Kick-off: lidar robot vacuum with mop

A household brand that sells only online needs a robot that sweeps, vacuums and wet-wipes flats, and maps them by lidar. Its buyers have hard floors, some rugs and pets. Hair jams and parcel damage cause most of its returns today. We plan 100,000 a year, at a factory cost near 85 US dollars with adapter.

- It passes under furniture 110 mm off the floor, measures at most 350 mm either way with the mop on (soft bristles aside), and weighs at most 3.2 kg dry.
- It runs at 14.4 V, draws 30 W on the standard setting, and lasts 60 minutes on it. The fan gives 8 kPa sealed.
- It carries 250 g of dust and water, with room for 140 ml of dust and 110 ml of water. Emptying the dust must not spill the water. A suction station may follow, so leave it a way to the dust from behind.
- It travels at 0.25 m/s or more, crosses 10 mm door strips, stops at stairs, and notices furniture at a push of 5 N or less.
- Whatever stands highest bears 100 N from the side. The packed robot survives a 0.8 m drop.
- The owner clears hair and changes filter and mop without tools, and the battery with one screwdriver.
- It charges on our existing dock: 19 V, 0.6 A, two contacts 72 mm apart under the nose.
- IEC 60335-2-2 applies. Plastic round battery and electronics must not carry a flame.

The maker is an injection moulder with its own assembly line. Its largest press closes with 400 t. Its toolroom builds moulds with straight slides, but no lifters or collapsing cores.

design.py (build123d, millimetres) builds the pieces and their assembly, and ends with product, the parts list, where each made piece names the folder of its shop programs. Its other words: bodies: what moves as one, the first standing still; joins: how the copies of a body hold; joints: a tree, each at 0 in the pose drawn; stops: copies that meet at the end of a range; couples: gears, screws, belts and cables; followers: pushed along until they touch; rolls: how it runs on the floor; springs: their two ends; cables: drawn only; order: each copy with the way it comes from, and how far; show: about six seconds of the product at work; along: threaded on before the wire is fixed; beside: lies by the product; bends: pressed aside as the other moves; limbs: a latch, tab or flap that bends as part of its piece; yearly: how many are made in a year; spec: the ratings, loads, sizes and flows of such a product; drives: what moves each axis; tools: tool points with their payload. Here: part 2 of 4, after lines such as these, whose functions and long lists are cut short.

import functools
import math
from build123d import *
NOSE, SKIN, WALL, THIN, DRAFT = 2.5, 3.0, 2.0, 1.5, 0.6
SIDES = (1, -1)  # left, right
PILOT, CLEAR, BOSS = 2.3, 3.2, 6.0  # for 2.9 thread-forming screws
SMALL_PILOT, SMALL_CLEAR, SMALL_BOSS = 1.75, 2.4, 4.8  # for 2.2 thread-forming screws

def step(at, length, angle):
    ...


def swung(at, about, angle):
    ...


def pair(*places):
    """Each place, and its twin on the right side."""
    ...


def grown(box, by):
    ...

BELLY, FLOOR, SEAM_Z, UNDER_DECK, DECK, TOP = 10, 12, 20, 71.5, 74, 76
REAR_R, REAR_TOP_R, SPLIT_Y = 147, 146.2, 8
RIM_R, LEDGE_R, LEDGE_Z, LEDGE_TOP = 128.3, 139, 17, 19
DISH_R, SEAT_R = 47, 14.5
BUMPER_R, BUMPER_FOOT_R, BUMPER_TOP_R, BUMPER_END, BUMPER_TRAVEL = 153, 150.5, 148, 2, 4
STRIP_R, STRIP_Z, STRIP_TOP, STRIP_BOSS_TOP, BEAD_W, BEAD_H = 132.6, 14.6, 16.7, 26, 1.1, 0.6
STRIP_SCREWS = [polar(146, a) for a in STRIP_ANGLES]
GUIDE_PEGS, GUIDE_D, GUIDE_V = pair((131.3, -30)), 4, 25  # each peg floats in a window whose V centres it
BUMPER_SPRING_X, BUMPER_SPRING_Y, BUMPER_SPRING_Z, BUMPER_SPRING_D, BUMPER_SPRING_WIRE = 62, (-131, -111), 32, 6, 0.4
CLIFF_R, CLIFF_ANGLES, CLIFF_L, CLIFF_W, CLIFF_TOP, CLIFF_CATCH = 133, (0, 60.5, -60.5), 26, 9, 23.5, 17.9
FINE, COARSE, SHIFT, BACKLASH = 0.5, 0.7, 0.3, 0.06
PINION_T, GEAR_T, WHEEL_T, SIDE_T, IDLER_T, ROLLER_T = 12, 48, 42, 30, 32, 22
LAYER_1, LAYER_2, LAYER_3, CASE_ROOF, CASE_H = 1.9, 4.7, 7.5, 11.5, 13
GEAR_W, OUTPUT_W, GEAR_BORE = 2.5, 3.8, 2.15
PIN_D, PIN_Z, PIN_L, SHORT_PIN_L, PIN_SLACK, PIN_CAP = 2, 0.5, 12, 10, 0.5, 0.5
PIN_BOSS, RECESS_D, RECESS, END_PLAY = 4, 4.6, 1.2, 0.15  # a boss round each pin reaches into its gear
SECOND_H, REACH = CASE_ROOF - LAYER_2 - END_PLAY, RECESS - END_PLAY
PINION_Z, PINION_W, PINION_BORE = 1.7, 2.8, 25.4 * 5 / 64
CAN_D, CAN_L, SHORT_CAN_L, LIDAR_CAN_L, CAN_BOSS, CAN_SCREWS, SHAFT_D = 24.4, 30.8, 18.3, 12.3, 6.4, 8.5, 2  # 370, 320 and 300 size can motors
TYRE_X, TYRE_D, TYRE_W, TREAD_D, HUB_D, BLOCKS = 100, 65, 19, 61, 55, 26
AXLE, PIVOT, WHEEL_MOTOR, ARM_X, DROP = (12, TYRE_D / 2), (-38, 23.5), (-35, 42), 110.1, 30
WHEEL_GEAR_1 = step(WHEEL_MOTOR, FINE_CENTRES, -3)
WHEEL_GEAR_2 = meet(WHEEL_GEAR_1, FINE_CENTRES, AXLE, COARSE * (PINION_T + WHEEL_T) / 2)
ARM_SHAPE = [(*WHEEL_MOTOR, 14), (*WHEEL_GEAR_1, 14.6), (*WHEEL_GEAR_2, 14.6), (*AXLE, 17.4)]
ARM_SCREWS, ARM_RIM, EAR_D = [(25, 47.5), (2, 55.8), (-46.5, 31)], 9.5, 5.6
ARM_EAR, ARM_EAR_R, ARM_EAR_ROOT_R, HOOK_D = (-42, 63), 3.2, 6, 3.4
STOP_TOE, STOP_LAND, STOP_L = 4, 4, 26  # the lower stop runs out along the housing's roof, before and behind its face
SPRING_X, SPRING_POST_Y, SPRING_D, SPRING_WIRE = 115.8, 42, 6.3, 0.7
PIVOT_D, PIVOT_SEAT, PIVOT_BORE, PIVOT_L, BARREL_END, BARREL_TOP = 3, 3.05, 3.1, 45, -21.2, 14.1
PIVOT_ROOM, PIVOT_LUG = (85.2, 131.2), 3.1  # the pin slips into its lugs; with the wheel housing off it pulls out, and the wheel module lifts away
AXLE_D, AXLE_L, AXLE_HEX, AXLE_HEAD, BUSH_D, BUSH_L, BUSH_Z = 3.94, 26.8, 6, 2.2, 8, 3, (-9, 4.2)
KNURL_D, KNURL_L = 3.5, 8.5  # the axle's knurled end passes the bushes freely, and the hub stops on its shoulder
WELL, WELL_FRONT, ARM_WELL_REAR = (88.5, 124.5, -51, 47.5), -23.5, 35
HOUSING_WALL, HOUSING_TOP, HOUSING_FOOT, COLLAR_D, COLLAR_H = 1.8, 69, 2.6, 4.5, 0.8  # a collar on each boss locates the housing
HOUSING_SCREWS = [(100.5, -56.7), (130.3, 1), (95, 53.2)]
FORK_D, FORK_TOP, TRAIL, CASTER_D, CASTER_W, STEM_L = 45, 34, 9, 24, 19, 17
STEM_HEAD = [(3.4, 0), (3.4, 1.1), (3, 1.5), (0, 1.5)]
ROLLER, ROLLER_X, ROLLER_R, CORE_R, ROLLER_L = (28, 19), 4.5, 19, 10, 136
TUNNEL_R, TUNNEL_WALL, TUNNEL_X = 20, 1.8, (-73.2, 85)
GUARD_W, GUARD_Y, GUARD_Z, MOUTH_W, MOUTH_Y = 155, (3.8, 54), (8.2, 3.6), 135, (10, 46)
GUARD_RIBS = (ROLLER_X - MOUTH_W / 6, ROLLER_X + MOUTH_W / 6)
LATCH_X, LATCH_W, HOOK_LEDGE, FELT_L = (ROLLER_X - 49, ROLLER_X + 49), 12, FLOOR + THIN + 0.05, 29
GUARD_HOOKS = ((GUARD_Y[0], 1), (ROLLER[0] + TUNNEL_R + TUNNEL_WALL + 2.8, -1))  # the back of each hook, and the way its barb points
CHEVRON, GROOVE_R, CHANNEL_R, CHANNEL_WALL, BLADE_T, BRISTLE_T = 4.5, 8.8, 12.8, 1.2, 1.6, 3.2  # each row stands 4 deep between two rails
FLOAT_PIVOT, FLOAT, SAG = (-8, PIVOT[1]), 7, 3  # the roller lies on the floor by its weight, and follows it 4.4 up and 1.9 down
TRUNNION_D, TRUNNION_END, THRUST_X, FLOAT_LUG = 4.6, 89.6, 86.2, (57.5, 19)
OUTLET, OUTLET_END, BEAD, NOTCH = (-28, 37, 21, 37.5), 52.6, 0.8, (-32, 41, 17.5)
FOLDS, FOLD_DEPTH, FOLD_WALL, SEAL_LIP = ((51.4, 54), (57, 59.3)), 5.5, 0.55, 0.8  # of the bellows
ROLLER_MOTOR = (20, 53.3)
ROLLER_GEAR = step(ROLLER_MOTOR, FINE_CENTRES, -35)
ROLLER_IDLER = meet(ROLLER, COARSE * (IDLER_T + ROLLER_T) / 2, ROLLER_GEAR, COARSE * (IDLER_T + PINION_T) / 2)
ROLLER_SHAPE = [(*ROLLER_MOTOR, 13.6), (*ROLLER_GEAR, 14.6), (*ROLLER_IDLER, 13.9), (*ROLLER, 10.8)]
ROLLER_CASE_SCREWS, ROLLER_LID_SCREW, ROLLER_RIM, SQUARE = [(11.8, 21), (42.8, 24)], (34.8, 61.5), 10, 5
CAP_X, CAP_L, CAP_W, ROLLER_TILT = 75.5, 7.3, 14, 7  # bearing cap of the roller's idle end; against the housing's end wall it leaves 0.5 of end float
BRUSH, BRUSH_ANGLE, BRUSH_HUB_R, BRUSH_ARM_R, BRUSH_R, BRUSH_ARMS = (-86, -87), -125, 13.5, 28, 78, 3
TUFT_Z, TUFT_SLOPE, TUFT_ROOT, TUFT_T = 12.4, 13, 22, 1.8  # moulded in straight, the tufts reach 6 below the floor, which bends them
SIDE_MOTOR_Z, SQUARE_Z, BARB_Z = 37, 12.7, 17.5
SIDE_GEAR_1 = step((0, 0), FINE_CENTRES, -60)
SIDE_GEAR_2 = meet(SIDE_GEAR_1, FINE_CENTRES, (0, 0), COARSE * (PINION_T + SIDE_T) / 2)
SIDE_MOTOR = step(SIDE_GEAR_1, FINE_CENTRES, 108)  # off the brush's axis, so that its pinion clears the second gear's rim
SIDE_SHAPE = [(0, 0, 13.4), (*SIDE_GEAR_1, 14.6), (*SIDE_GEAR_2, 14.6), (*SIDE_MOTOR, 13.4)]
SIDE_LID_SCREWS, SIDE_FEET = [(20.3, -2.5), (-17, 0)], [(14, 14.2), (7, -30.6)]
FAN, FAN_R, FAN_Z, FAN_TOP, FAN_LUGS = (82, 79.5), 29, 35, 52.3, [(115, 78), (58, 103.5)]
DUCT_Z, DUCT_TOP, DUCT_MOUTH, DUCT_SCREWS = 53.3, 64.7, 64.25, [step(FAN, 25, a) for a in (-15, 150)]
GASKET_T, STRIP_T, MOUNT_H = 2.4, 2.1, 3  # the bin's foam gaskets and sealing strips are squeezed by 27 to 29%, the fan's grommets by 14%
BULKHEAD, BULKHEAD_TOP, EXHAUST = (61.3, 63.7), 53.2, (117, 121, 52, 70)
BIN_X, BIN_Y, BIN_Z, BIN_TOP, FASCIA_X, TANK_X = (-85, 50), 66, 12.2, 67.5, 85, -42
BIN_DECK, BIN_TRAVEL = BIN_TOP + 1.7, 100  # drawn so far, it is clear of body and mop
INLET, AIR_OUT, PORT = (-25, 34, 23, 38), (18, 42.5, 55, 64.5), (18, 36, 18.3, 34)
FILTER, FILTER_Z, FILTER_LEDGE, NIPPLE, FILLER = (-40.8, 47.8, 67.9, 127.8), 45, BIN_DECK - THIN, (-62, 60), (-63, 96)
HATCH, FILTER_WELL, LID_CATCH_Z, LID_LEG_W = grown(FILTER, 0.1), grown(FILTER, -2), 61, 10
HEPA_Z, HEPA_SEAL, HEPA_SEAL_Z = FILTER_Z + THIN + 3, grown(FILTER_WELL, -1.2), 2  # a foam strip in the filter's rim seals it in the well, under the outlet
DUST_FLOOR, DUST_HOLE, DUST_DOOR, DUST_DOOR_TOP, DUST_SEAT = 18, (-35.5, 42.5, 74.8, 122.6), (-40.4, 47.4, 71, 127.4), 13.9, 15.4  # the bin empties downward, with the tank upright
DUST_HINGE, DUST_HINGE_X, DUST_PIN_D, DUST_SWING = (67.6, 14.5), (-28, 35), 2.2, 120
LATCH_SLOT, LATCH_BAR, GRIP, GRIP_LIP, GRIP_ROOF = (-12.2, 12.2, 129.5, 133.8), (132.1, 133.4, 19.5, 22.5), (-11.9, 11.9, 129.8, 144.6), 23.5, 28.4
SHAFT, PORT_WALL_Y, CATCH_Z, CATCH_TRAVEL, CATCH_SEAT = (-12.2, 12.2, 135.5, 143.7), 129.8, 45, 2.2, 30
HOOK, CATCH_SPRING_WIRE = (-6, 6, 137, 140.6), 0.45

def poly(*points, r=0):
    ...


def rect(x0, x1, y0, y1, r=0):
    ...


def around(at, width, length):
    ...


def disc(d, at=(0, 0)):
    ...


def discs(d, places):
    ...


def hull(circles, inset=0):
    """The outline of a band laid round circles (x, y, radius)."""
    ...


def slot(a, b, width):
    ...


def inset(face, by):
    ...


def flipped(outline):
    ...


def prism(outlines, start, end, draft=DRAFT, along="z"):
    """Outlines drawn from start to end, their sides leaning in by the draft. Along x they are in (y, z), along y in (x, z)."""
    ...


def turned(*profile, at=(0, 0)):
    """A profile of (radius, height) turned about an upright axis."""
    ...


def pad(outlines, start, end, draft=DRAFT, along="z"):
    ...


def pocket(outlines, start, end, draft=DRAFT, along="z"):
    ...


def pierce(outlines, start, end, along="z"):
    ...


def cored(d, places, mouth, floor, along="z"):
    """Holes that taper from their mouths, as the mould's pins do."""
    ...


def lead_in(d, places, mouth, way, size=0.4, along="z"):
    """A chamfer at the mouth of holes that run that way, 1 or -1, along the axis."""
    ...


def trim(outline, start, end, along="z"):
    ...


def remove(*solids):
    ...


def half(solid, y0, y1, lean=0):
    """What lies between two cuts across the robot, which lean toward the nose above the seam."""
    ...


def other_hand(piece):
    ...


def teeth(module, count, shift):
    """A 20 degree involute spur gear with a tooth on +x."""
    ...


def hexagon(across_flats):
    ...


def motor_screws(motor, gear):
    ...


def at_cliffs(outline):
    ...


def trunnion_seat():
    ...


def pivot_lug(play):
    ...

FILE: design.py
def make_bumper_strip():
    with BuildPart() as strip:
        add(half(turned((STRIP_R, STRIP_TOP), (STRIP_R, STRIP_Z), (142.5, STRIP_Z), (149.5, STRIP_Z + 1.2), (150.7, STRIP_TOP), (150.7, 19), (149.2, 19), (149.1, STRIP_TOP + 0.9), (143.5, STRIP_TOP + 0.9), (143.3, STRIP_TOP)), -200, BUMPER_END))
        pad(discs(GUIDE_D, GUIDE_PEGS), STRIP_TOP - 0.5, LEDGE_TOP, 0)
        notch = (-CLIFF_L / 2 - 2, CLIFF_L / 2 + 2, -CLIFF_W / 2 - 1.5, 10)
        edging = (disc(2 * (STRIP_R + BEAD_W)) + at_cliffs(rect(*grown(notch, BEAD_W), r=2 + BEAD_W)) - disc(2 * STRIP_R)) & rect(-150, 150, -150, BUMPER_END)
        pad(edging, STRIP_Z, STRIP_Z - BEAD_H, 0)  # a bead edges the strip, and runs round the cliff sensors
        pierce(at_cliffs(rect(*notch, r=2)), 0, 20)
        pierce([slot(at, (at[0], at[1] - BUMPER_TRAVEL), 2 * SEAT_R + 3) for at in pair(BRUSH)], 0, 20)
        pierce(discs(SMALL_CLEAR, STRIP_SCREWS), 0, 20)
        pierce(discs(4.7, STRIP_SCREWS), 0, STRIP_TOP - 0.3)
    return strip.part


# Gears


def make_pinion():
    with BuildPart() as pinion:
        extrude(teeth(FINE, PINION_T, SHIFT), PINION_W)
        pierce(disc(PINION_BORE), 0, PINION_W)
    return pinion.part


def cluster(module, top):
    pad(teeth(FINE, GEAR_T, -SHIFT), 0, GEAR_W, 0)
    pad(teeth(module, PINION_T, SHIFT), GEAR_W, top, 0)
    pierce(disc(GEAR_BORE), 0, top)
    pierce(disc(RECESS_D), 0, RECESS)


def make_first_gear():
    with BuildPart() as gear:
        cluster(FINE, LAYER_3 - LAYER_1 - 0.2)
    return gear.part


def make_second_gear():
    with BuildPart() as gear:
        cluster(COARSE, SECOND_H)
        pierce(disc(RECESS_D), SECOND_H - RECESS, SECOND_H)
    return gear.part


def make_wheel_gear():
    with BuildPart() as gear:
        extrude(teeth(COARSE, WHEEL_T, -SHIFT), OUTPUT_W)
        pocket(disc(24) - disc(11), OUTPUT_W, 2, 0)
        pad(disc(8), 0, -0.2, 0)
        pierce(hexagon(AXLE_HEX + 0.1), OUTPUT_W - AXLE_HEAD, OUTPUT_W)
        pierce(disc(AXLE_D + 0.16), -1, OUTPUT_W)
    return gear.part


def make_brush_gear():
    """The side brush's last gear, with its journal and the square that the brush is pushed on."""
    with BuildPart() as gear:
        extrude(teeth(COARSE, SIDE_T, -SHIFT), OUTPUT_W)
        pad(disc(8.05), OUTPUT_W, SQUARE_Z, 0.55)
        pad(rect(*around((0, 0), SQUARE, SQUARE), r=0.5), SQUARE_Z, 20, 0)
        pad(rect(*around((0, 0), SQUARE + 0.7, 2)), BARB_Z, 20, 8)  # two narrow barbs, which drop into a groove in the soft hub
        pocket(disc(4.4), 0, 11, 1)
        pocket(disc(2.2), 11, 18.5)
    return gear.part


def make_idler_gear():
    with BuildPart() as gear:
        extrude(teeth(COARSE, IDLER_T, -SHIFT), OUTPUT_W)
        pocket(disc(17) - disc(5.5), OUTPUT_W, 2, 0)
        pierce(disc(GEAR_BORE), 0, OUTPUT_W)
    return gear.part


def make_socket_gear():
    with BuildPart() as gear:
        extrude(teeth(COARSE, ROLLER_T, SHIFT), OUTPUT_W)
        pad(disc(9), 0, -6.7, 0)
        pad(disc(4), OUTPUT_W, 6.7, 0)
        pierce(rect(*around((0, 0), SQUARE + 0.3, SQUARE + 0.3)), -6.7, 1.5)
    return gear.part


def gear_case_walls(shape, start, end, ears):
    """The wall of a gear case, with a boss at each screw."""
    pad(hull(shape), start, end, 0.9)
    pad(discs(EAR_D, ears), start, end)


def pin_seats(places, mouths, way):
    """The gears' pins are pressed against a shoulder, in the case's floor or its roof, with a vent behind it."""
    pierce(discs(PIN_D - 0.03, places), *((PIN_Z, CASE_H) if way < 0 else (0, PIN_Z + PIN_L)))
    pierce(discs(1.2, places), 0, CASE_H)
    pin_mouths(places, mouths, way)


def pin_guides(places, mouths, way, length=PIN_L):
    """Holes for the pins' other ends, deep enough for the longest pin that ISO 2338 allows; a vented cap keeps each pin in."""
    end = PIN_Z + length + PIN_SLACK if way > 0 else PIN_Z - PIN_SLACK
    pad(discs(PIN_BOSS - 0.2, places), end - way, end + way * PIN_CAP, 0)
    pierce(discs(PIN_D + 0.04, places), end - way * CASE_H, end)
    pierce(discs(1.2, places), -1, CASE_H + 1)
    pin_mouths(places, mouths, way)


def pin_mouths(places, mouths, way):
    for place, mouth in zip(places, mouths):
        lead_in(PIN_D, [place], mouth, way, 0.3)


def motor_seat(motor, gear):
    pierce([disc(CAN_BOSS + 0.1, motor), *discs(2.2, motor_screws(motor, gear))], -1, THIN + 1)


# Wheel modules


def make_left_arm(drilled=True):
    outer, inner = BUSH_Z[0], BUSH_Z[1] + BUSH_L
    with BuildPart() as arm:
        gear_case_walls(ARM_SHAPE, 0, ARM_RIM, ARM_SCREWS)
        pad(slot(ARM_SCREWS[0], AXLE, EAR_D), 0, ARM_RIM)  # this boss bears the robot's weight at the upper stop, so it is webbed to the wall
        pad(hull([(*PIVOT, 3.6), (PIVOT[0] - 1.5, PIVOT[1] + 7, 3), (PIVOT[0] + 17, PIVOT[1] + 1, 2)]), 0, ARM_RIM)
        pad(disc(7, PIVOT), 0, BARREL_END, 0.5)
        pad(disc(6.6, PIVOT), ARM_RIM, BARREL_TOP)
        pad(hull([(*ARM_EAR, ARM_EAR_R), (ARM_EAR[0] + 2, 53, ARM_EAR_ROOT_R)]), 0, 2.2, 0)
        pad(hull([(ARM_EAR[0] - 0.5, ARM_EAR[1] - 5.2, 1.2), (ARM_EAR[0] + 1, 53.5, 2.2)]), 2.2, ARM_RIM - 2)
        pad(disc(HOOK_D, ARM_EAR), 2.2, SPRING_X - ARM_X + 3)
        pocket([hull(ARM_SHAPE, 1.6), hull([(PIVOT[0] + 5.8, PIVOT[1] + 1.1, 2.1), (PIVOT[0] + 10.5, PIVOT[1] + 0.8, 1.1)])], ARM_RIM, THIN, 0.9)
        pad(disc(11.6, AXLE), THIN, inner)
        pad(disc(11.6, AXLE), 0, outer)
        pad(disc(PIN_BOSS, WHEEL_GEAR_1), THIN, LAYER_1 + REACH, 1)
        pad(disc(PIN_BOSS, WHEEL_GEAR_2), THIN, LAYER_2 + REACH, 1)
        for mouth, barrel in ((outer, BARREL_END), (inner, BARREL_TOP)):
            pocket(disc(BUSH_D - 0.02, AXLE), mouth, mouth - math.copysign(BUSH_L, mouth), 0.52)
            lead_in(BUSH_D, [AXLE], mouth, -math.copysign(1, mouth))
            cored(6.8, [AXLE], mouth, 0)
            cored(PIVOT_D - 0.1, [PIVOT], barrel, 0)
        if drilled:
            pierce(disc(PIVOT_BORE, PIVOT), BARREL_END, BARREL_TOP)
        lead_in(PIVOT_BORE, [PIVOT], BARREL_TOP, -1, 0.5)
        pin_seats([WHEEL_GEAR_1, WHEEL_GEAR_2], (LAYER_1 + REACH, LAYER_2 + REACH), -1)
        cored(SMALL_PILOT, ARM_SCREWS, ARM_RIM, THIN)
        motor_seat(WHEEL_MOTOR, WHEEL_GEAR_1)
    return arm.part


def make_right_arm(drilled=True):
    return other_hand(make_left_arm(drilled))


def make_left_arm_cover():
    with BuildPart() as cover:
        pad(hull(ARM_SHAPE, 0.15), ARM_RIM, CASE_H, 1)
        fillet(cover.edges().group_by(Axis.Z)[-1], 1)
        pad([slot(ARM_SCREWS[0], AXLE, EAR_D - 0.2), *discs(EAR_D - 0.2, ARM_SCREWS[1:])], ARM_RIM, ARM_RIM + THIN, 0)
        pocket(hull(ARM_SHAPE, 1.6), ARM_RIM, CASE_ROOF, 1)
        pad(disc(4.4, WHEEL_GEAR_1), CASE_ROOF, LAYER_3 - 0.05, 0)
        pad(disc(PIN_BOSS, WHEEL_GEAR_2), CASE_ROOF, CASE_ROOF - RECESS, 0)
        pin_guides([WHEEL_GEAR_1, WHEEL_GEAR_2], (LAYER_3 - 0.05, CASE_ROOF - RECESS), 1)
        pierce(discs(SMALL_CLEAR, ARM_SCREWS), 0, CASE_H)
        pierce(discs(4.4, ARM_SCREWS), ARM_RIM + THIN, CASE_H)
    return cover.part


def make_right_arm_cover():
    return other_hand(make_left_arm_cover())


def housing_notches():
    """Room for the motor's swing, the roller housing's trunnion and the pivot's lug."""
    inboard = [poly((-49, 20), (-12.5, 20), (-13.2, 50), (-21, 56), (-48.3, 56)), disc(TRUNNION_D + 0.4, FLOAT_PIVOT)]
    return prism(inboard, WELL[0] - 3, TRUNNION_END + 1, 0, "x") + prism(pivot_lug(0.2), WELL[1] - 1, PIVOT_ROOM[1], 0, "x")


def make_left_wheel_housing():
    foot, roof = PIVOT[1], HOUSING_TOP - 1.7
    ear = swung(ARM_EAR, PIVOT, -DROP)
    face, tip = ear[0] + ARM_EAR_R, ear[1] - 1.5
    gusset = poly((face - STOP_TOE, roof), (face - 0.02, roof - 3), (face + 0.05, tip), (face + STOP_LAND, tip), (face + STOP_L, roof))
    with BuildPart() as housing:
        pad(rect(*grown(WELL, HOUSING_WALL), r=3), foot, HOUSING_TOP, 0.5)
        fillet(housing.edges().group_by(Axis.Z)[-1], 1.5)
        pad([slot(at, (min(at[0], WELL[1]), min(max(at[1], WELL[2]), WELL[3])), 7) for at in HOUSING_SCREWS], foot, foot + HOUSING_FOOT, 0)
        pad(rect(WELL[1], PIVOT_ROOM[1] + THIN, PIVOT[0] - 5.4, PIVOT[0] + 5.4, r=1), foot, foot + 5.3)  # stops the pivot pin's outer end
        pocket(rect(*WELL, r=1.2), foot, roof, 0.5)
        pad(rect(ARM_X + ARM_RIM, WELL[1] + 0.3, ARM_SCREWS[0][0] - 1, ARM_SCREWS[0][0] + 1), roof, ARM_SCREWS[0][1] + EAR_D / 2 - 0.08, 0.5)  # the arm's upper stop
        add(prism(gusset, *WELL[:2], 0, "x")[0].intersect(*prism(rect(ARM_X - 0.2, ARM_X + 2, *WELL[2:]), roof, tip, 0.5)).solids())  # its lower stop
        pad(trunnion_seat() & rect(0, 100, FLOAT_PIVOT[0] - 3.4, FLOAT_PIVOT[0] + 3.4), roof, foot, 0.5)  # caps the roller module's trunnion
        remove(*housing_notches())
        pierce(discs(CLEAR, HOUSING_SCREWS), foot, foot + HOUSING_FOOT)
        pocket(discs(COLLAR_D + 0.15, HOUSING_SCREWS), foot, foot + COLLAR_H + 0.1, 15)
    return housing.part


def make_right_wheel_housing():
    return other_hand(make_left_wheel_housing())


def make_wheel_hub():
    """Its closed face, at z = 0, looks inboard."""
    boss = ARM_X + BUSH_Z[0] - 0.2 - (TYRE_X - TYRE_W / 2)
    with BuildPart() as hub:
        pad(disc(HUB_D), 0, TYRE_W)
        pocket(disc(HUB_D - 4.2), TYRE_W, 1.8)
        pad(disc(8.4), 1.8, boss)
        pad([Rot(0, 0, 60 * k) * rect(3.5, HUB_D / 2 - 1.5, -0.65, 0.65) for k in range(6)], 1.8, boss - 2)
        pierce(disc(KNURL_D - 0.05), 1.4, boss)
    return hub.part


def make_tyre():
    row, pitch = (TYRE_W - 1.8) / 2, 360 / BLOCKS
    block = rect(TREAD_D / 2 - 1, TYRE_D, -2.2, 2.2) & disc(TYRE_D)
    with BuildPart() as tyre:
        pad(disc(TREAD_D), 0, TYRE_W, 0)
        pad([Rot(0, 0, 90 + pitch * k) * block for k in range(BLOCKS)], 0, row, 0)
        pad([Rot(0, 0, 90 + pitch * (k + 0.5)) * block for k in range(BLOCKS)], TYRE_W - row, TYRE_W, 0)
        pocket(disc(HUB_D), 0, TYRE_W)
    return tyre.part


def knurled_pin(length, end=AXLE_D, end_l=0):
    """A shank under z = 0, whose last end_l may be thinner."""
    shoulder = [(AXLE_D / 2, end_l - length), (end / 2, end_l - length)] if end_l else []
    add(turned((0, 0), (AXLE_D / 2, 0), *shoulder, (end / 2, 0.4 - length), (end / 2 - 0.4, -length), (0, -length)))


def make_axle():
    with BuildPart() as axle:
        knurled_pin(AXLE_L, KNURL_D, KNURL_L)
        pad(hexagon(AXLE_HEX), 0, AXLE_HEAD, 0)
    return axle.part


def coil(outer, wire, length):
    with BuildPart() as spring:
        extrude(disc(outer) - disc(outer - 2 * wire), length)
    return spring.part


def make_wheel_spring():
    return coil(SPRING_D, SPRING_WIRE, SPRING_POST_Y - ARM_EAR[0] - HOOK_D)


def make_bumper_spring():
    return coil(BUMPER_SPRING_D, BUMPER_SPRING_WIRE, BUMPER_SPRING_Y[1] - BUMPER_SPRING_Y[0])


def make_catch_spring():
    return coil(5, CATCH_SPRING_WIRE, CATCH_Z - CATCH_SEAT)


# Caster


def fork_body(depth):
    with BuildPart() as body:
        add(turned((0, 0), (12 - depth, 0), (FORK_D / 2 - 0.3 - depth, 15 + depth / 2), (FORK_D / 2 - depth, FORK_TOP + depth), (0, FORK_TOP + depth)))
        trim(poly((-25, 20.5 + 1.15 * depth), (0, 7 + 1.1 * depth), (14, 7 + depth), (25, 15 + 1.2 * depth), (25, 40), (-25, 40)), -30, 30, "x")
    return body.part


def make_caster_fork():
    gap, roof, axle = CASTER_W / 2 + 0.4, CASTER_D + 1, (TRAIL, CASTER_D / 2)
    with BuildPart() as fork:
        add(fork_body(0))
        hollow = fork_body(1.8).cut(*prism(rect(-gap - 1.8, gap + 1.8, -5.9, 30), 0, roof + 1.8), *prism(rect(-16, 16, TRAIL - 3.3, TRAIL + 3.3), 0, axle[1] + 3.3))
        for x in (-6, 0, 6):  # ribs on the nose
            pad(poly((-20.8, 19), (-20.8, 17), (-4, 7.9), (-4, 10)), x - 0.7, x + 0.7, 0, "x")
        remove(hollow)
        pad(disc(8.4), roof + 1, FORK_TOP + 0.5)
        pocket(rect(-gap - 0.2, gap + 0.2, -4.1, 30), 0, roof)
        pierce(disc(AXLE_D - 0.06), roof + THIN, FORK_TOP + 1)
        lead_in(AXLE_D, [(0, 0)], FORK_TOP + 0.5, -1, 0.3)
        pierce(disc(3, axle) + poly((TRAIL - 1.25, axle[1]), (TRAIL + 1.25, axle[1]), (TRAIL + 1.25, 10), (TRAIL + 2, 6), (TRAIL - 2, 6), (TRAIL - 1.25, 10)), -14.2, 14.2, "x")
    return fork.part


def make_caster_roller():
    end = CASTER_W / 2
    with BuildPart() as roller:
        with BuildSketch(Plane.XZ):
            with BuildLine():
                ThreePointArc((9, -end), (CASTER_D / 2, 0), (9, end))
                Polyline((9, end), (7.7, end), (7.55, 1), (3.2, 1), (3.1, end), (1.67, end), (1.57, 0), (1.67, -end), (3.1, -end), (3.2, -1), (7.55, -1), (7.7, -end), (9, -end))
            make_face()
        revolve(axis=Axis.Z)
    return roller.part


def make_caster_stem():
    with BuildPart() as stem:
        knurled_pin(STEM_L)
        add(turned((0, 0), *STEM_HEAD))
    return stem.part


# Roller module


def tunnel(radius, foot):
    y, z = ROLLER
    lean = (z - foot) * math.tan(math.radians(1))
    return Face(Wire([Edge.make_three_point_arc((y + radius, z), (y, z + radius), (y - radius, z)), *Wire.make_polygon([(y - radius, z), (y - radius - lean, foot), (y + radius + lean, foot), (y + radius, z)], close=False).edges()]))


def float_arm(root):
    return hull([(*FLOAT_PIVOT, 4), (*root, 5)])


def lug_holes():
    """Pilots for the gear case's screws, and the holes that core their lugs out."""
    above = [(u + (u - ROLLER[0]) / 20, v + 4.5) for u, v in ROLLER_CASE_SCREWS]
    return prism(discs(SMALL_PILOT + 0.05, ROLLER_CASE_SCREWS) + discs(2.6, above), TUNNEL_X[0], TUNNEL_X[0] + 5.4, DRAFT, "x")

def make_roller_housing():
    (x0, x1), (y, z), outer = TUNNEL_X, ROLLER, TUNNEL_R + TUNNEL_WALL
    with BuildPart() as housing:
        pad(tunnel(outer, FLOOR), x0, x1, 0, "x")
        trim(poly((x0, FLOOR), (x1, FLOOR), (x1 - 0.33, 45), (x0, 45)), -20, 70, "y")
        neck = prism(rect(*OUTLET, r=3), y, OUTLET_END, 0, "y")[0]
        add(neck.intersect(*prism(rect(*OUTLET[:2], 0, 70), OUTLET[2], 45)).solids())
        pad(rect(*grown(OUTLET, BEAD), r=3 + BEAD), OUTLET_END, OUTLET_END - 1, 3, "y")  # the bellows' collar is stretched behind this bead
        for start, end, top in ((OUTLET[0] - 1.5, OUTLET[1] + 1.5, OUTLET[2] + 3), (x1 - 4.5, x1 - 0.4, FLOAT_LUG[1])):
            pad(poly((y + outer - 1, FLOOR), (y + outer + 0.15, FLOOR), (y + outer + 0.3, top), (y + outer - 1.2, top)), start, end, 0, "x")
        pad(rect(x1 - 4.5, x1 - 0.4, y + outer - 1, FLOAT_LUG[0]), FLOAT_LUG[1], FLOAT_LUG[1] + WALL, 0)  # rests on the chassis when the roller hangs
        lens = poly((x1 - 1.65, FLOOR), (x1 - 0.25, FLOOR), (x1 - 0.1, FLOAT_PIVOT[1]), (x1 - 0.25, 35), (x1 - 1.65, 35), (x1 - 1.8, FLOAT_PIVOT[1]))
        add(prism(float_arm((y - outer + 5, z)), x1 - 2, x1, 0, "x")[0].intersect(*prism(lens, -20, 70, 0, "y")).solids())
        pad(slot(FLOAT_PIVOT, (y - outer + 1, FLOAT_PIVOT[1]), 7.6), x1 - 0.6, THRUST_X, 0, "x")
        pad(disc(TRUNNION_D, FLOAT_PIVOT), x1 - 1, TRUNNION_END, 0, "x")
        pad([rect(x - LATCH_W / 2, x + LATCH_W / 2, y - outer - 1.2, y + outer + 1.6) for x in LATCH_X], FLOOR, FLOOR + THIN, 0)  # the guard hooks over these ledges
        room = prism(tunnel(TUNNEL_R, FLOOR - 1), x0, x1, 0, "x")[0].intersect(*prism(poly((x0 + 1.7, 0), (x1 - 1.6, 0), (x1 - 2.1, 45), (x0 + 2.2, 45)), 0, 70, 0, "y")).solids()[0]
        face = prism(poly((x0, 0), (x0 + 6.3, 0), (x0 + 6.8, 45), (x0, 45)), 0, 70, 0, "y")
        lugs = [prism(hull([(u, v, 2.6), (u + (u - y) / 4, v + 12, 6.5)]), x0, x0 + 7, 0, "x")[0].intersect(*face).solids()[0] for u, v in ROLLER_CASE_SCREWS]
        cheeks = prism([rect(CAP_X, x1, y + s * (CAP_W / 2 - 0.12), y + s * (CAP_W / 2 + 2)) for s in SIDES], 45, FLOOR, 0.55) + prism(rect(CAP_X + 2, CAP_X + 3.8, y - 8, y + 8), 45, z + CAP_W / 2, 0.5)
        remove(room.cut(*lugs, *cheeks))
        pocket(rect(*grown(OUTLET, -1.6), r=1.5), OUTLET_END, y + 5, 0.5, "y")
        pierce(slot(ROLLER, (y, 0), 10), x0, x0 + 3, "x")
        remove(*lug_holes())
    return housing.part


def roller_side(*places):
    """Places of the side view as the roller's gear case sees them: it faces -x."""
    return [(-p[0], *p[1:]) for p in places]


def make_roller_gear_case():
    motor, gear, idler, socket, lid_screw = roller_side(ROLLER_MOTOR, ROLLER_GEAR, ROLLER_IDLER, ROLLER, ROLLER_LID_SCREW)
    shape, screws = roller_side(*ROLLER_SHAPE), roller_side(*ROLLER_CASE_SCREWS)
    with BuildPart() as case:
        gear_case_walls(shape, 0, ROLLER_RIM, [*screws, lid_screw])
        pocket(hull(shape, 1.6), ROLLER_RIM, THIN)
        pad(disc(PIN_BOSS, gear), THIN, LAYER_1 + REACH, 0)
        pad([disc(4.6, idler), disc(12.2, socket)], THIN, LAYER_2 - 0.15, 0)
        pin_seats([gear, idler], (LAYER_1 + REACH, LAYER_2 - 0.15), -1)
        cored(9.22, [socket], LAYER_2, 0)
        cored(SMALL_CLEAR + 0.1, screws, ROLLER_RIM, 0)
        cored(SMALL_PILOT, [lid_screw], ROLLER_RIM, THIN)
        motor_seat(motor, gear)
    return case.part


def make_roller_gear_cover():
    gear, idler, socket, pivot = roller_side(ROLLER_GEAR, ROLLER_IDLER, ROLLER, FLOAT_PIVOT)
    screws, top = roller_side(*ROLLER_CASE_SCREWS, ROLLER_LID_SCREW), ROLLER_RIM + THIN
    with BuildPart() as cover:
        pad([hull(roller_side(*ROLLER_SHAPE), 0.1), *discs(EAR_D - 0.2, screws), flipped(float_arm((14, 26)))], ROLLER_RIM, top, 0)
        pad(flipped(float_arm((14, 26))), top, THRUST_X + TUNNEL_X[0], 0)
        pierce(discs(4.8, screws), top, top + WALL)
        pad(disc(TRUNNION_D, pivot), top, TRUNNION_END + TUNNEL_X[0], 0)
        pad(disc(PIN_BOSS, gear), ROLLER_RIM, LAYER_1 + SECOND_H - REACH, 0)
        pad([disc(5, idler), disc(7.4, socket)], ROLLER_RIM, LAYER_2 + OUTPUT_W + 0.2, 0)
        pin_guides([gear, idler], (LAYER_1 + SECOND_H - REACH, LAYER_2 + OUTPUT_W + 0.2), 1, SHORT_PIN_L)
        pierce([disc(4.2, socket), *discs(SMALL_CLEAR, screws)], 0, top)
    return cover.part


def chevron(thickness):
    """A row of the roller, seen from outside: a flat V along x."""
    end, t = ROLLER_L / 2 - 2, thickness / 2
    return poly((-end, t - CHEVRON), (0, CHEVRON + t), (end, t - CHEVRON), (end, -CHEVRON - t), (0, CHEVRON - t), (-end, -CHEVRON - t))


def rib_notches():
    for x in GUARD_RIBS:
        pierce(disc(50) - disc(2 * CORE_R + 1.4), x - ROLLER_X - 1.8, x - ROLLER_X + 1.8, "x")


def row_root(thickness):
    return prism(chevron(thickness), CHANNEL_R + 0.1, GROOVE_R - 3)[0]


def roller_row(thickness):
    """The row stands on +z, from its groove to the roller's rim, and is notched for the guard's ribs."""
    add(row_root(thickness))
    pad(chevron(thickness), CHANNEL_R + 0.1, ROLLER_R + 1, 0)
    trim(disc(2 * ROLLER_R) - disc(2 * GROOVE_R), -ROLLER_L, ROLLER_L, "x")
    rib_notches()


def make_roller_blade():
    with BuildPart() as blade:
        roller_row(BLADE_T)
    return blade.part


def make_bristle_row():
    with BuildPart() as row:
        roller_row(BRISTLE_T)
        gaps = [x for x in (3 * k + 1.5 for k in range(-21, 21)) if all(abs(x + ROLLER_X - rib) > 2.5 for rib in GUARD_RIBS)]
        remove(*[s for x in gaps for s in prism(disc(50) - disc(2 * CORE_R + 3), x - 0.3, x + 0.3, 0, "x")])
    return row.part


def make_roller_core():
    end = ROLLER_L / 2
    with BuildPart() as core:
        pad(disc(2 * CORE_R), -end, end, 0, "x")
        spine, rim = (prism(disc(2 * r), -end, end, 0, "x") for r in (GROOVE_R, CHANNEL_R))
        rows = [(Rot(90 * k, 0, 0), BRISTLE_T if k % 2 else BLADE_T) for k in range(4)]
        add([turn * prism(chevron(t + 2 * CHANNEL_WALL), GROOVE_R - 3, CHANNEL_R + 1)[0].intersect(*rim).solids()[0] for turn, t in rows])
        remove(*[turn * row_root(t).cut(*spine) for turn, t in rows])
        rib_notches()
        for s in SIDES:
            pocket(disc(15.2), s * end, 0, 0.5, "x")
    return core.part


def roller_plug():
    """A cup that closes an end of the core at z = 0, with a rim against hair."""
    add(turned((0, 0), (6, 0), (6.1, -4), (7.55, -4), (7.6, 0), (CORE_R + 1, 0), (CORE_R + 1, THIN), (0, THIN)))


def make_roller_drive_end():
    reach = ROLLER_X - ROLLER_L / 2 - TUNNEL_X[0]
    with BuildPart() as end:
        roller_plug()
        pad(disc(8), THIN, reach - 2.6, 1)
        pad(rect(*around((0, 0), SQUARE, SQUARE)), reach - 2.6, reach + 0.4, 0)
        pad(rect(*around((0, 0), SQUARE, SQUARE)), reach + 0.4, reach + 3.5, ROLLER_TILT)  # tapered, so that the roller tips out of its socket
        pocket(disc(4.6), 0, reach - 4.3, 1)
        pocket(disc(2), reach - 4.3, reach + 2)
    return end.part


def make_roller_idle_end():
    with BuildPart() as end:
        roller_plug()
        pad(disc(6.4), 0, -6)
        pad(disc(5), THIN, CAP_X - ROLLER_X - ROLLER_L / 2 - 0.2, 0)
        pierce(disc(2.96), -4.5, 5)
        lead_in(3, [(0, 0)], CAP_X - ROLLER_X - ROLLER_L / 2 - 0.2, -1, 0.3)
    return end.part


def make_bearing_cap():
    with BuildPart() as cap:
        pad(rect(*around((0, 0), CAP_W, CAP_W), r=1), 0, CAP_L, 0.5)
        pocket(rect(*around((0, 0), CAP_W - 2.8, CAP_W - 2.8), r=1), 0, CAP_L - THIN)
        pad(disc(8.8), CAP_L - THIN, 0)
        pierce(disc(5.96), 0, 4)
        cored(3.6, [(0, 0)], 4, CAP_L - THIN)
        lead_in(6, [(0, 0)], 0, 1, 0.3)
    return cap.part


def guard_z(y):
    return GUARD_Z[0] + (GUARD_Z[1] - GUARD_Z[0]) * (y - GUARD_Y[0]) / (GUARD_Y[1] - GUARD_Y[0])


def guard_windows(top=HOOK_LEDGE + 0.8):  # the mould forms the hooks' barbs through these
    return prism([rect(x - LATCH_W / 2, x + LATCH_W / 2, back + way, back + 2.6 * way) for back, way in GUARD_HOOKS for x in LATCH_X], 2, top, 0.55)


def make_roller_guard():
    (front, rear), top = GUARD_Y, FLOOR - 0.02
    x0, x1 = ROLLER_X - GUARD_W / 2, ROLLER_X + GUARD_W / 2
    inner_rear = ROLLER[0] + TUNNEL_R
    with BuildPart() as guard:
        pad(poly((front, top), (front + 0.1, guard_z(front)), (rear, guard_z(rear)), (rear + 4, top)), x0, x1, 0, "x")
        hollows = [poly((front + 4.2, top + 1), (front + 4.3, guard_z(front + 4.3) + 1.7), (inner_rear - 0.1, guard_z(inner_rear) + 1.7), (inner_rear, top + 1)),
                   poly((inner_rear + 1.7, top + 1), (inner_rear + 1.8, guard_z(inner_rear + 1.8) + 1.7), (rear - 1, guard_z(rear - 1) + 1.7), (rear + 2.7, top + 1))]
        between_ends = prism(poly((x0 + 1.9, 0), (x1 - 1.9, 0), (x1 - 1.7, top + 1), (x0 + 1.7, top + 1)), 0, 70, 0, "y")
        remove(*[hollow.intersect(*between_ends).solids()[0] for hollow in prism(hollows, x0, x1, 0, "x")])
        trim(poly((x0 + 0.2, 0), (x1 - 0.2, 0), (x1, top), (x0, top)), 0, 70, "y")
        edges = [ROLLER_X - MOUTH_W / 2 - 0.8, *GUARD_RIBS, ROLLER_X + MOUTH_W / 2 + 0.8]
        pierce([rect(a + 0.8, b - 0.8, *MOUTH_Y, r=0.8) for a, b in zip(edges, edges[1:])], 0, top)
        pad(rect(CAP_X + 2, CAP_X + 3.6, ROLLER[0] - 6, ROLLER[0] + 6), guard_z(ROLLER[0]) + 1, top)  # holds the bearing cap up
        remove(*guard_windows())
        # The front hooks are square; the rear ones have a ramp, and let go when a fingertip pulls on the lip of each tab, with 5 N.
        for (back, way), root, ramp in zip(GUARD_HOOKS, (top, guard_z(rear) + 1), (0, 0.8)):
            stem, barb, tip = back + 1.12 * way, back + 1.9 * way, HOOK_LEDGE + 3
            hook = poly((back, root), (stem - way * (HOOK_LEDGE - root) / 100, root), (stem, HOOK_LEDGE - ramp / 8), (barb, HOOK_LEDGE + ramp * 7 / 8), (barb, HOOK_LEDGE + 1), (barb - way, tip), (back + 0.13 * way, tip))
            for x in LATCH_X:
                add(prism(hook, x - LATCH_W, x + LATCH_W, 0, "x")[0].intersect(*prism(rect(*around((x, back), LATCH_W - 2, 8)), root, tip)).solids())
        pierce([rect(x - 5.6, x + 5.6, rear + 2.7, rear + 5) for x in LATCH_X], 0, top)
        for x in LATCH_X:
            pad(poly((rear + 1.2, top - 0.5), (rear + 1.3, 5), (rear + 4.8, 5), (rear + 4.75, 6.3), (rear + 2.9, 6.3), (rear + 2.8, top - 0.5)), x - 5.5, x + 5.5, 0, "x")
    return guard.part


def make_felt_pad():
    with BuildPart() as felt:
        extrude(rect(*around((0, 0), 5.5, FELT_L), r=0.8), 1.5)
    return felt.part


def bellows_rings(rings):
    """Solids round the outlet's outline; each ring is (how far outside it, from, to)."""
    return [prism(rect(*grown(OUTLET, by), r=3 + by), start, end, 0, "y")[0] for by, start, end in rings]


def bellows_bore():
    return bellows_rings([(-0.3, OUTLET_END - 3, FOLDS[0][0]), (0, FOLDS[0][0], FOLDS[-1][1] + FOLD_WALL + 1), (-0.8, FOLDS[-1][1], DUCT_MOUTH + 1), *((FOLD_DEPTH, *fold) for fold in FOLDS)])


def make_roller_seal():
    """A thin bellows of 30 Shore A, 32 long when unfolded: it asks 1 N for each mm of the roller's lift, against the module's 2 N of weight.
    Its collar is stretched behind the bead of the housing's outlet, and its rear end sits in the inlet frame like a grommet."""
    plate = DUCT_MOUTH - WALL
    with BuildPart() as seal:
        add(bellows_rings([(1, OUTLET_END - 2.3, FOLDS[0][0]), (FOLD_WALL, FOLDS[0][0], DUCT_MOUTH), *((FOLD_DEPTH + FOLD_WALL, a - FOLD_WALL, b + FOLD_WALL) for a, b in FOLDS),
                           (2, plate - SEAL_LIP, plate), (2, DUCT_MOUTH - SEAL_LIP, DUCT_MOUTH)]))
        remove(*bellows_bore())
    return seal.part


def make_inlet_frame():
    """It stands in the bulkhead's notch; the bin's gasket presses its tabs on to the bulkhead."""
    x0, x1, sill = NOTCH
    with BuildPart() as frame:
        pad(rect(x0 + 0.6, x1 - 0.6, sill, INLET[3] + 6), DUCT_MOUTH, DUCT_MOUTH - WALL, 0, "y")
        pad([rect(x - 3.4, x + 3.4, sill + 1.5, INLET[3] + 4, r=1) for x in (x0 - 1, x1 + 1)], BULKHEAD[1] - 0.05, BULKHEAD[1] + 1.3, 0, "y")
        remove(*bellows_rings([(FOLD_WALL - 0.1, DUCT_MOUTH - WALL, DUCT_MOUTH), (2.05, DUCT_MOUTH - SEAL_LIP, DUCT_MOUTH + 2)]))
    return frame.part


# Side brush


def make_side_gear_case():
    with BuildPart() as case:
        gear_case_walls(SIDE_SHAPE, CASE_H, THIN, SIDE_LID_SCREWS)
        pad([slot(at, (at[0] * 0.7, at[1] * 0.7), 6) for at in SIDE_FEET], CASE_H, CASE_ROOF, 0)
        pocket(hull(SIDE_SHAPE, 1.6), THIN, CASE_ROOF)
        pad(disc(12), CASE_H, SIDE_MOTOR_Z - LEDGE_Z)
        pad(disc(4.4, SIDE_GEAR_1), CASE_ROOF, LAYER_3 - 0.05)
        pad(disc(PIN_BOSS, SIDE_GEAR_2), CASE_ROOF, CASE_ROOF - RECESS)
        pin_seats([SIDE_GEAR_1, SIDE_GEAR_2], (LAYER_3 - 0.05, CASE_ROOF - RECESS), 1)
        pierce(discs(SMALL_CLEAR, SIDE_FEET), 0, CASE_H)
        cored(8.2, [(0, 0)], CASE_ROOF, SIDE_MOTOR_Z - LEDGE_Z)
        cored(SMALL_PILOT, SIDE_LID_SCREWS, THIN, CASE_ROOF)
    return case.part


def make_side_gear_lid():
    with BuildPart() as lid:
        pad([hull(SIDE_SHAPE, 0.1), *discs(EAR_D - 0.2, SIDE_LID_SCREWS)], 0, THIN, 0)
        pad(disc(PIN_BOSS, SIDE_GEAR_1), THIN, LAYER_1 + REACH, 0)
        pad(disc(PIN_BOSS, SIDE_GEAR_2), THIN, LAYER_2 + REACH, 0)
        pad(rect(-3, 2, 5.8, 7.2), THIN, LAYER_3 - 0.1)  # keeps the brush gear down
        pin_guides([SIDE_GEAR_1, SIDE_GEAR_2], (LAYER_1 + REACH, LAYER_2 + REACH), -1)
        pierce(discs(SMALL_CLEAR, SIDE_LID_SCREWS), 0, CASE_H)
        motor_seat(SIDE_MOTOR, SIDE_GEAR_1)
    return lid.part


def tuft_places():
    return [Rot(0, 0, 360 * k / BRUSH_ARMS) * Pos(0, 0, TUFT_Z) * Rot(0, TUFT_SLOPE, 0) for k in range(BRUSH_ARMS)]


def tuft_bend():
    """A tuft from the side, as the floor bends it: straight in its arm, then one arc on to the floor."""
    start, half = BRUSH_ARM_R + 2, TUFT_T / 2
    radius = (TUFT_Z - start * math.sin(math.radians(TUFT_SLOPE)) - half) / (1 - math.cos(math.radians(TUFT_SLOPE)))
    under, over = ([step((start, radius), r, a - 90) for a in (0, TUFT_SLOPE / 2, TUFT_SLOPE)] for r in (radius + half, radius - half))
    ends = [[arc[0], (0, arc[0][1])] for arc in (under, over)], [[arc[-1], step(arc[-1], 20, TUFT_SLOPE)] for arc in (under, over)]
    lines = [edge for a, b in ends for edge in Wire.make_polygon([*a, *b[::-1]], close=False).edges()]
    return Face(Wire([Edge.make_three_point_arc(*under), Edge.make_three_point_arc(*over), *lines]))


def make_tuft(bent=True):
    """Nylon bristles that fan out along x."""
    strands, spread, knot = 6, 5.4, BRUSH_ARM_R + 14
    tips = [spread * (2 * k / (strands - 1) - 1) for k in range(strands)]
    fringe = [p for y in tips for p in ((BRUSH_R, y - 0.6), (BRUSH_R, y + 0.6), (knot, (y + spread / (strands - 1)) * 0.38))][:-1]
    with BuildPart() as tuft:
        pad(poly((TUFT_ROOT, -1.2), (BRUSH_ARM_R + 2, -1.2), *fringe, (BRUSH_ARM_R + 2, 1.2), (TUFT_ROOT, 1.2)), -TUFT_T / 2, 15 if bent else TUFT_T / 2, 0)
        if bent:
            trim(tuft_bend(), -10, 10, "y")
    return tuft.part


def make_brush_hub():
    top, waist, crown, barb = LEDGE_Z - 0.6, 11, 5.5, SIDE_MOTOR_Z - LAYER_3 - BARB_Z
    arm = poly((6, 7), (BRUSH_HUB_R, 7), (BRUSH_ARM_R, 4.4), (BRUSH_ARM_R, 8.2), (BRUSH_HUB_R - 1, waist + 0.6), (6, waist))
    edge = [(6, 4.6), (BRUSH_HUB_R - 1, 3.6), (BRUSH_HUB_R + 4, 2.5), (BRUSH_ARM_R, 2.3)]
    flare = poly(*edge, *[(x, -y) for x, y in edge[::-1]])
    with BuildPart() as hub:
        with BuildSketch(Plane.XZ):
            with BuildLine():
                ThreePointArc((4, crown), (9.6, 7.2), (BRUSH_HUB_R, waist))
                Polyline((BRUSH_HUB_R, waist), (BRUSH_HUB_R - 0.1, top), (0, top), (0, crown), (4, crown))
            make_face()
        revolve(axis=Axis.Z)
        add([Rot(0, 0, 360 * k / BRUSH_ARMS) * prism(arm, -6, 6, 0, "y")[0].intersect(*prism(flare, 0, top, 0)).solids()[0] for k in range(BRUSH_ARMS)])
        remove(turned((4.9, top), (5, 8), (8.6, 9.1), (BRUSH_HUB_R - 1.9, waist + 0.8), (BRUSH_HUB_R - 1.8, top)), turned((2, 0), (2.8, 0), (2.8, crown + 0.3), (2, crown + 0.3)))
        pierce(rect(*around((0, 0), SQUARE + 0.1, SQUARE + 0.1), r=0.5), 8.5, top)
        pierce(rect(*around((0, 0), SQUARE + 0.8, SQUARE + 0.8), r=1.6), barb - 2.4, barb + 0.05)
        pocket(rect(*around((0, 0), SQUARE + 1.1, SQUARE + 1.1)), top, top - 0.7, 45)
        remove(*[place * make_tuft(bent=False) for place in tuft_places()])
    return hub.part


# Air path


def duct_outline(wall=0):
    leg = rect(AIR_OUT[0] - 2 + wall, 66, 43 + wall, DUCT_MOUTH - wall)
    return leg + hull([(*FAN, 21), (64, 54, 11)], wall)


def make_fan_duct():
    with BuildPart() as duct:
        pad(duct_outline(), DUCT_Z, DUCT_TOP)
        pad([slot(at, FAN, 6) for at in DUCT_SCREWS], DUCT_Z, DUCT_Z + THIN, 0)
        pad(discs(SMALL_BOSS, DUCT_SCREWS), DUCT_Z, FAN_TOP, 0)
        pocket(duct_outline(1.6), DUCT_TOP, DUCT_Z + THIN)
        pocket(rect(AIR_OUT[0], AIR_OUT[1], DUCT_MOUTH - 4, DUCT_MOUTH + 2), DUCT_TOP, DUCT_Z + THIN)
        pierce([disc(28, FAN), *discs(SMALL_CLEAR, DUCT_SCREWS)], FAN_TOP, DUCT_TOP)
        pierce(discs(4.3, DUCT_SCREWS), DUCT_Z + 1, DUCT_Z + THIN)
    return duct.part


def make_duct_lid():
    with BuildPart() as lid:
        pad(duct_outline(0.1), DUCT_TOP, DUCT_TOP + THIN, 0)
        pad(duct_outline(1.75) - duct_outline(2.95) - rect(0, AIR_OUT[1] + 1, DUCT_MOUTH - 5, 70), DUCT_TOP, DUCT_TOP - 1, 0)
    return lid.part


def make_fan_gasket():
    with BuildPart() as gasket:
        extrude(disc(41) - disc(30), 1.5)
    return gasket.part


def make_outlet_gasket():
    with BuildPart() as gasket:
        extrude(rect(*grown(AIR_OUT, 3), r=1) - rect(*AIR_OUT, r=1), GASKET_T)
    return gasket.part


def make_inlet_gasket():
    with BuildPart() as gasket:
        extrude(rect(*grown(INLET, 5.2), r=4) - rect(*grown(INLET, 2.2), r=1), GASKET_T)
    return gasket.part


def make_exhaust_foam():
    with BuildPart() as foam:
        extrude(rect(EXHAUST[2], EXHAUST[3], FAN_Z + 0.5, FAN_TOP - 0.5, r=1), EXHAUST[1] - EXHAUST[0])
    return foam.part


# Bin and tank


def rear_skin(depth):
    lean = (REAR_R - REAR_TOP_R) / (72.5 - SEAM_Z)
    return turned((0, 0), (REAR_R + lean * SEAM_Z - depth, 0), (REAR_R - lean * (80 - SEAM_Z) - depth, 80), (0, 80))


def fascia(z0, z1):
    return prism(rect(-FASCIA_X, FASCIA_X, 100, 150), z0, z1, 0)[0].intersect(rear_skin(0)).solids()[0].cut(rear_skin(WALL))


def bin_rooms():
    """Tank, dust chamber, catch shaft and port shaft, in plan."""
    inside, front = disc(2 * 144.5), BIN_Y + 1.7
    dust = (rect(TANK_X + 0.8, BIN_X[1] - 1.8, front, 150) & inside) - rect(SHAFT[0] - 1.7, 60, PORT_WALL_Y - 1.6, 150)
    return rect(BIN_X[0] + 1.8, TANK_X - 0.8, front, 150) & inside, dust, rect(*SHAFT), rect(SHAFT[1] + 1.7, BIN_X[1] - 1.8, PORT_WALL_Y, 150) & inside


def door_seats():
    """Seats for the dust door's pins, which snap in from the front."""
    y, z = DUST_HINGE
    seat = disc(DUST_PIN_D + 0.2, DUST_HINGE) + rect(BIN_Y - 1, y, z - DUST_PIN_D / 2 + 0.1, z + DUST_PIN_D / 2 - 0.1)
    return [prism(seat, x - 3.4, x + 3.4, 0, "x")[0] for x in DUST_HINGE_X]


def under_bin():
    """The recess of the dust door with the notches for its arms, and the pocket in which a finger pulls the bin or frees the door."""
    recess = inset(bin_rooms()[1], 0.45) + rect(GRIP[0], GRIP[1], DUST_DOOR[3] - 2, GRIP[2] + 1)
    lugs = [rect(x - 3, x + 3, BIN_Y, DUST_HINGE[0] + 2) for x in DUST_HINGE_X]
    notches = [rect(x + 3 * s, x + 6.2 * s, BIN_Y - 1, DUST_DOOR[2] - 0.5) for x in DUST_HINGE_X for s in SIDES]
    return prism(recess - lugs, BIN_Z, DUST_SEAT, 0.5) + prism(notches, BIN_Z, DUST_HINGE[1] + 2, 0.5) + prism(rect(*GRIP), BIN_Z, GRIP_ROOF, 0.5)


def bin_front_holes():
    return prism([rect(*INLET, r=2), rect(*AIR_OUT, r=1), disc(2.8, NIPPLE)], BIN_Y - 8, BIN_Y + 3, 0, "y") + door_seats()


def bin_rear_holes():
    """The port through which a station empties the bin, the window before it, the thumb hole of the catch, the eye for the lid's hook and the mouth of the finger pocket."""
    window, thumb = rect(PORT[0] - 3, PORT[1] + 3, BIN_Z + WALL, PORT[3] + 7), rect(-10, 10, CATCH_Z + 2, BIN_TOP - 5, r=2)
    eye, mouth = rect(-LID_LEG_W / 2 - 0.5, LID_LEG_W / 2 + 0.5, LID_CATCH_Z - 4, LID_CATCH_Z), rect(GRIP[0] + 0.3, GRIP[1] - 0.3, BIN_Z, GRIP_LIP)
    holes = (rect(*PORT, r=2), PORT_WALL_Y - 3), (window, PORT_WALL_Y + 2), (thumb, SHAFT[3] - 1), (eye, LATCH_SLOT[3] - 1), (mouth, GRIP[3] - 1)
    return [s for outline, y in holes for s in prism(outline, y, 150, 0, "y")]


def make_bin():
    floor, mid = BIN_Z + WALL, (SHAFT[2] + SHAFT[3]) / 2
    with BuildPart() as box:
        pad(rect(*BIN_X, BIN_Y - 2, 152), BIN_TOP, BIN_Z, 0.5)
        trim(rect(-100, 100, BIN_Y, 160), 0, 80)
        add(rear_skin(0), mode=Mode.INTERSECT)
        add(fascia(BIN_Z, BIN_TOP).cut(*prism(rect(-100, BIN_X[1] - 1, 0, 160), 0, 80, 0)))
        for room, depth in zip((*bin_rooms(), rect(*LATCH_SLOT)), (floor, DUST_FLOOR, CATCH_SEAT, floor, LATCH_BAR[3])):
            pocket(room, BIN_TOP, depth, 0.5)
        remove(*under_bin())
        pierce(rect(*DUST_HOLE, r=3), DUST_SEAT, DUST_FLOOR)
        pad(rect(*LATCH_BAR), SHAFT[0], SHAFT[1], 0, "x")  # the door's hook catches over this bar
        pad([rect(x - 0.8, x + 0.8, SHAFT[2], SHAFT[3]) for x in (-8, 8)], CATCH_SEAT, CATCH_Z - CATCH_TRAVEL, 0.5)  # the catch's stop
        pad(disc(3.7, (0, mid)), CATCH_SEAT, CATCH_SEAT + 4, 2)
        pad(disc(5, NIPPLE), BIN_Y, BIN_Y - 6.5, 1, "y")
        pad(rect(-LID_LEG_W / 2, LID_LEG_W / 2, LID_CATCH_Z, LID_CATCH_Z + 1.6), BIN_Y, BIN_Y - 0.7, 0, "y")  # the lid's front hook catches under this bead
        remove(*bin_front_holes(), *bin_rear_holes())
    return box.part


def make_bin_top():
    with BuildPart() as top:
        pad(rect(*BIN_X, BIN_Y, 152), BIN_TOP, BIN_DECK, 0)
        add(rear_skin(0), mode=Mode.INTERSECT)
        add(fascia(BIN_TOP, UNDER_DECK - 0.3))
        tank = bin_rooms()[0]
        pad(inset(tank, 0.15) - inset(tank, 1.35), BIN_TOP, BIN_TOP - 1.5, 0)  # the tongue of the weld
        pierce([rect(*HATCH, r=2.1), disc(14, FILLER), rect(*grown(HOOK, 0.2)), rect(-LID_LEG_W / 2 - 0.5, LID_LEG_W / 2 + 0.5, LATCH_SLOT[3] - 2.6, LATCH_SLOT[3] + 0.9)], BIN_TOP - 2, BIN_DECK)
        pierce(filter_lips(0.1), BIN_DECK - 0.8, BIN_DECK)
    return top.part


def filter_window():
    return prism(rect(*AIR_OUT[:2], AIR_OUT[2] + 1, AIR_OUT[3], r=1), FILTER[2] - 1, FILTER_WELL[2] + 3, 0, "y")


def filter_lips(play):
    """The filter frame hangs in the hatch by these; they lie toward the rear, so it goes in one way only."""
    return rect(*grown((FILTER[0] - 0.8, FILTER[1] + 0.8, FILTER[2] + 16, FILTER[3] - 5), play))


def make_filter_frame():
    """A well that is fixed in the hatch, with a grid for a floor and a spout to the bin's outlet. The sponge lies loose in it, and the HEPA filter is pushed in over that, under the lid."""
    bars, (x0, x1, y0, y1) = 8, FILTER_WELL
    pitch = (x1 - x0 - 6) / bars
    with BuildPart() as frame:
        pad(rect(*FILTER, r=2), BIN_DECK, FILTER_LEDGE - THIN, 0)
        pad(filter_lips(0), BIN_DECK, BIN_DECK - 0.8, 0)
        pad(rect(*FILTER_WELL, r=2), FILTER_LEDGE - THIN, FILTER_Z, 0.5)
        pad(rect(AIR_OUT[0] - THIN, AIR_OUT[1] + THIN, FILTER[2] - 0.15, y0 + 1), FILTER_LEDGE - 1, AIR_OUT[2] - 0.5, 0.5)
        pierce(rect(*grown(FILTER, -1.3), r=1), FILTER_LEDGE, BIN_DECK)
        pocket(rect(*grown(FILTER_WELL, -THIN), r=1), FILTER_LEDGE, FILTER_Z + THIN, 0.5)
        pierce([rect(x0 + 3.7 + k * pitch, x0 + 2.3 + (k + 1) * pitch, y0 + 4, y1 - 4, r=1) for k in range(bars)], FILTER_Z, FILTER_Z + 2)
        remove(*filter_window())
    return frame.part


def make_filter_sponge():
    with BuildPart() as sponge:
        extrude(rect(*grown(FILTER_WELL, -1.6), r=1), 3)
    return sponge.part


def make_hepa_filter():
    x0, x1, y0, y1 = grown(FILTER_WELL, -1.8)
    folds, seal = 20, sealing_strip(HEPA_SEAL)
    crests = [(x0 + 1.5 + (x1 - x0 - 3) * k / (2 * folds), 0.3 + 5 * (k % 2)) for k in range(2 * folds + 1)]
    with BuildPart() as hepa:
        extrude(rect(x0, x1, y0, y1, r=1) - rect(*grown((x0, x1, y0, y1), -2)), 6.5)
        pad(poly(*crests, *[(x, z + 1) for x, z in crests[::-1]]), y0 + 1, y1 - 1, 0, "y")
        pad(rect(*around(((x0 + x1) / 2, (y0 + y1) / 2), 1.2, y1 - y0 - 1)), 0.5, 6.5, 0)
        pad(rect(*around(((x0 + x1) / 2, (y0 + y1) / 2), 1.2, 20)), 6.5, 16, 0)  # it lifts out by this tab, either way round
        remove(Pos(0, 0, HEPA_SEAL_Z) * seal)
    return hepa.part


def lid_windows():  # the mould forms the hooks' barbs through these
    return prism([rect(-LID_LEG_W / 2 - 0.3, LID_LEG_W / 2 + 0.3, y - 0.12, y + 1.4) for y in (BIN_Y - 0.8, LATCH_SLOT[3] - 0.2)], UNDER_DECK, LID_CATCH_Z - 0.05)


def make_bin_lid():
    """It shuts the filter well on a sealing strip. A nail frees its front hook; its four legs hold the filter down on the sponge."""
    top, catch, hepa = BIN_DECK + 1.7, LID_CATCH_Z - 0.05, FILTER_Z + THIN + 9.5
    front, rear = BIN_Y - 0.8, LATCH_SLOT[3] - 0.2
    with BuildPart() as lid:
        pad([rect(*grown(HATCH, 1.2), r=3), rect(-LID_LEG_W / 2 - 4, LID_LEG_W / 2 + 4, front - 1.3, rear, r=1)], BIN_DECK, top, 0)
        pad(rect(*grown(FILTER_WELL, -1.6), r=1), BIN_DECK, AIR_OUT[3] + 0.3)
        pocket(rect(*grown(FILTER_WELL, -3.2), r=0.5), AIR_OUT[3] + 0.3, BIN_DECK)
        pad([rect(*around((x, y), 1.3, 8)) for x in grown(FILTER_WELL, -2.55)[:2] for y in grown(FILTER_WELL, -12)[2:]], BIN_DECK, hepa)
        for y, tip in ((front, catch - 5), (rear, catch - 3)):
            hook = poly((y - 1.3, BIN_DECK), (y - 1.15, tip), (y - 0.3, tip), (y + 0.7, catch - 0.8), (y + 0.7, BIN_DECK))
            add(prism(hook, -LID_LEG_W, LID_LEG_W, 0, "x")[0].intersect(*prism(rect(*around((0, y), LID_LEG_W, 8)), BIN_DECK, tip)).solids())
        remove(*lid_windows())
    return lid.part


def sealing_strip(outside):
    with BuildPart() as strip:
        extrude(rect(*outside, r=2) - rect(*grown(outside, -1.6), r=0.4), STRIP_T)
    return strip.part


def make_dust_door():
    """It swings down on two pins; a finger in the bin's pocket pushes its hook off the bar."""
    (y, z), leg, catch = DUST_HINGE, LATCH_BAR[0] - 0.2, LATCH_BAR[3] + 0.05
    hook = poly((leg - 1.3, DUST_DOOR_TOP), (leg, DUST_DOOR_TOP), (leg, catch), (leg + 0.8, catch), (leg + 0.8, catch + 0.6), (leg - 0.2, catch + 3), (leg - 1.15, catch + 3))
    with BuildPart() as door:
        pad([rect(*DUST_DOOR, r=2), rect(-8, 8, DUST_DOOR[3] - 1, leg)], BIN_Z, DUST_DOOR_TOP, 0)
        pad(rect(*grown(DUST_HOLE, -1.8), r=3), DUST_DOOR_TOP, DUST_FLOOR, 5)  # a rim that stiffens it and keeps dirt off the seal
        pocket(rect(*grown(DUST_HOLE, -3), r=1.8), DUST_FLOOR, DUST_DOOR_TOP, 5)
        pad(rect(-0.6, 0.6, DUST_HOLE[2] + 2.5, DUST_DOOR[3] - 7.3), DUST_DOOR_TOP, DUST_FLOOR - 0.5, 1)
        for x in DUST_HINGE_X:
            for s in SIDES:
                pad(hull([(y, z, 1.7), (DUST_DOOR[2] + 0.2, (BIN_Z + DUST_DOOR_TOP) / 2, 0.8)]), x + 3.3 * s, x + 5.8 * s, 0, "x")
            pad(disc(DUST_PIN_D, DUST_HINGE), x - 3.4, x + 3.4, 0, "x")
        add(prism(hook, -6, 6, 0, "x")[0].intersect(*prism(rect(*around((0, leg), 10, 8)), DUST_DOOR_TOP, catch + 3)).solids())
    return door.part


def make_filler_plug():
    with BuildPart() as plug:
        add(turned((0, 1.7), (9, 1.7), (9, 0), (7.25, 0), (7.25, -1.8), (7.7, -2.2), (6.6, -4), (5.2, -4), (5.2, 0), (0, 0)))
        pad(rect(0, 15, -3, 3, r=1.5), 0.5, 1.7, 0)
        pierce(disc(3.2), -1, 2)  # takes the vent valve
    return plug.part
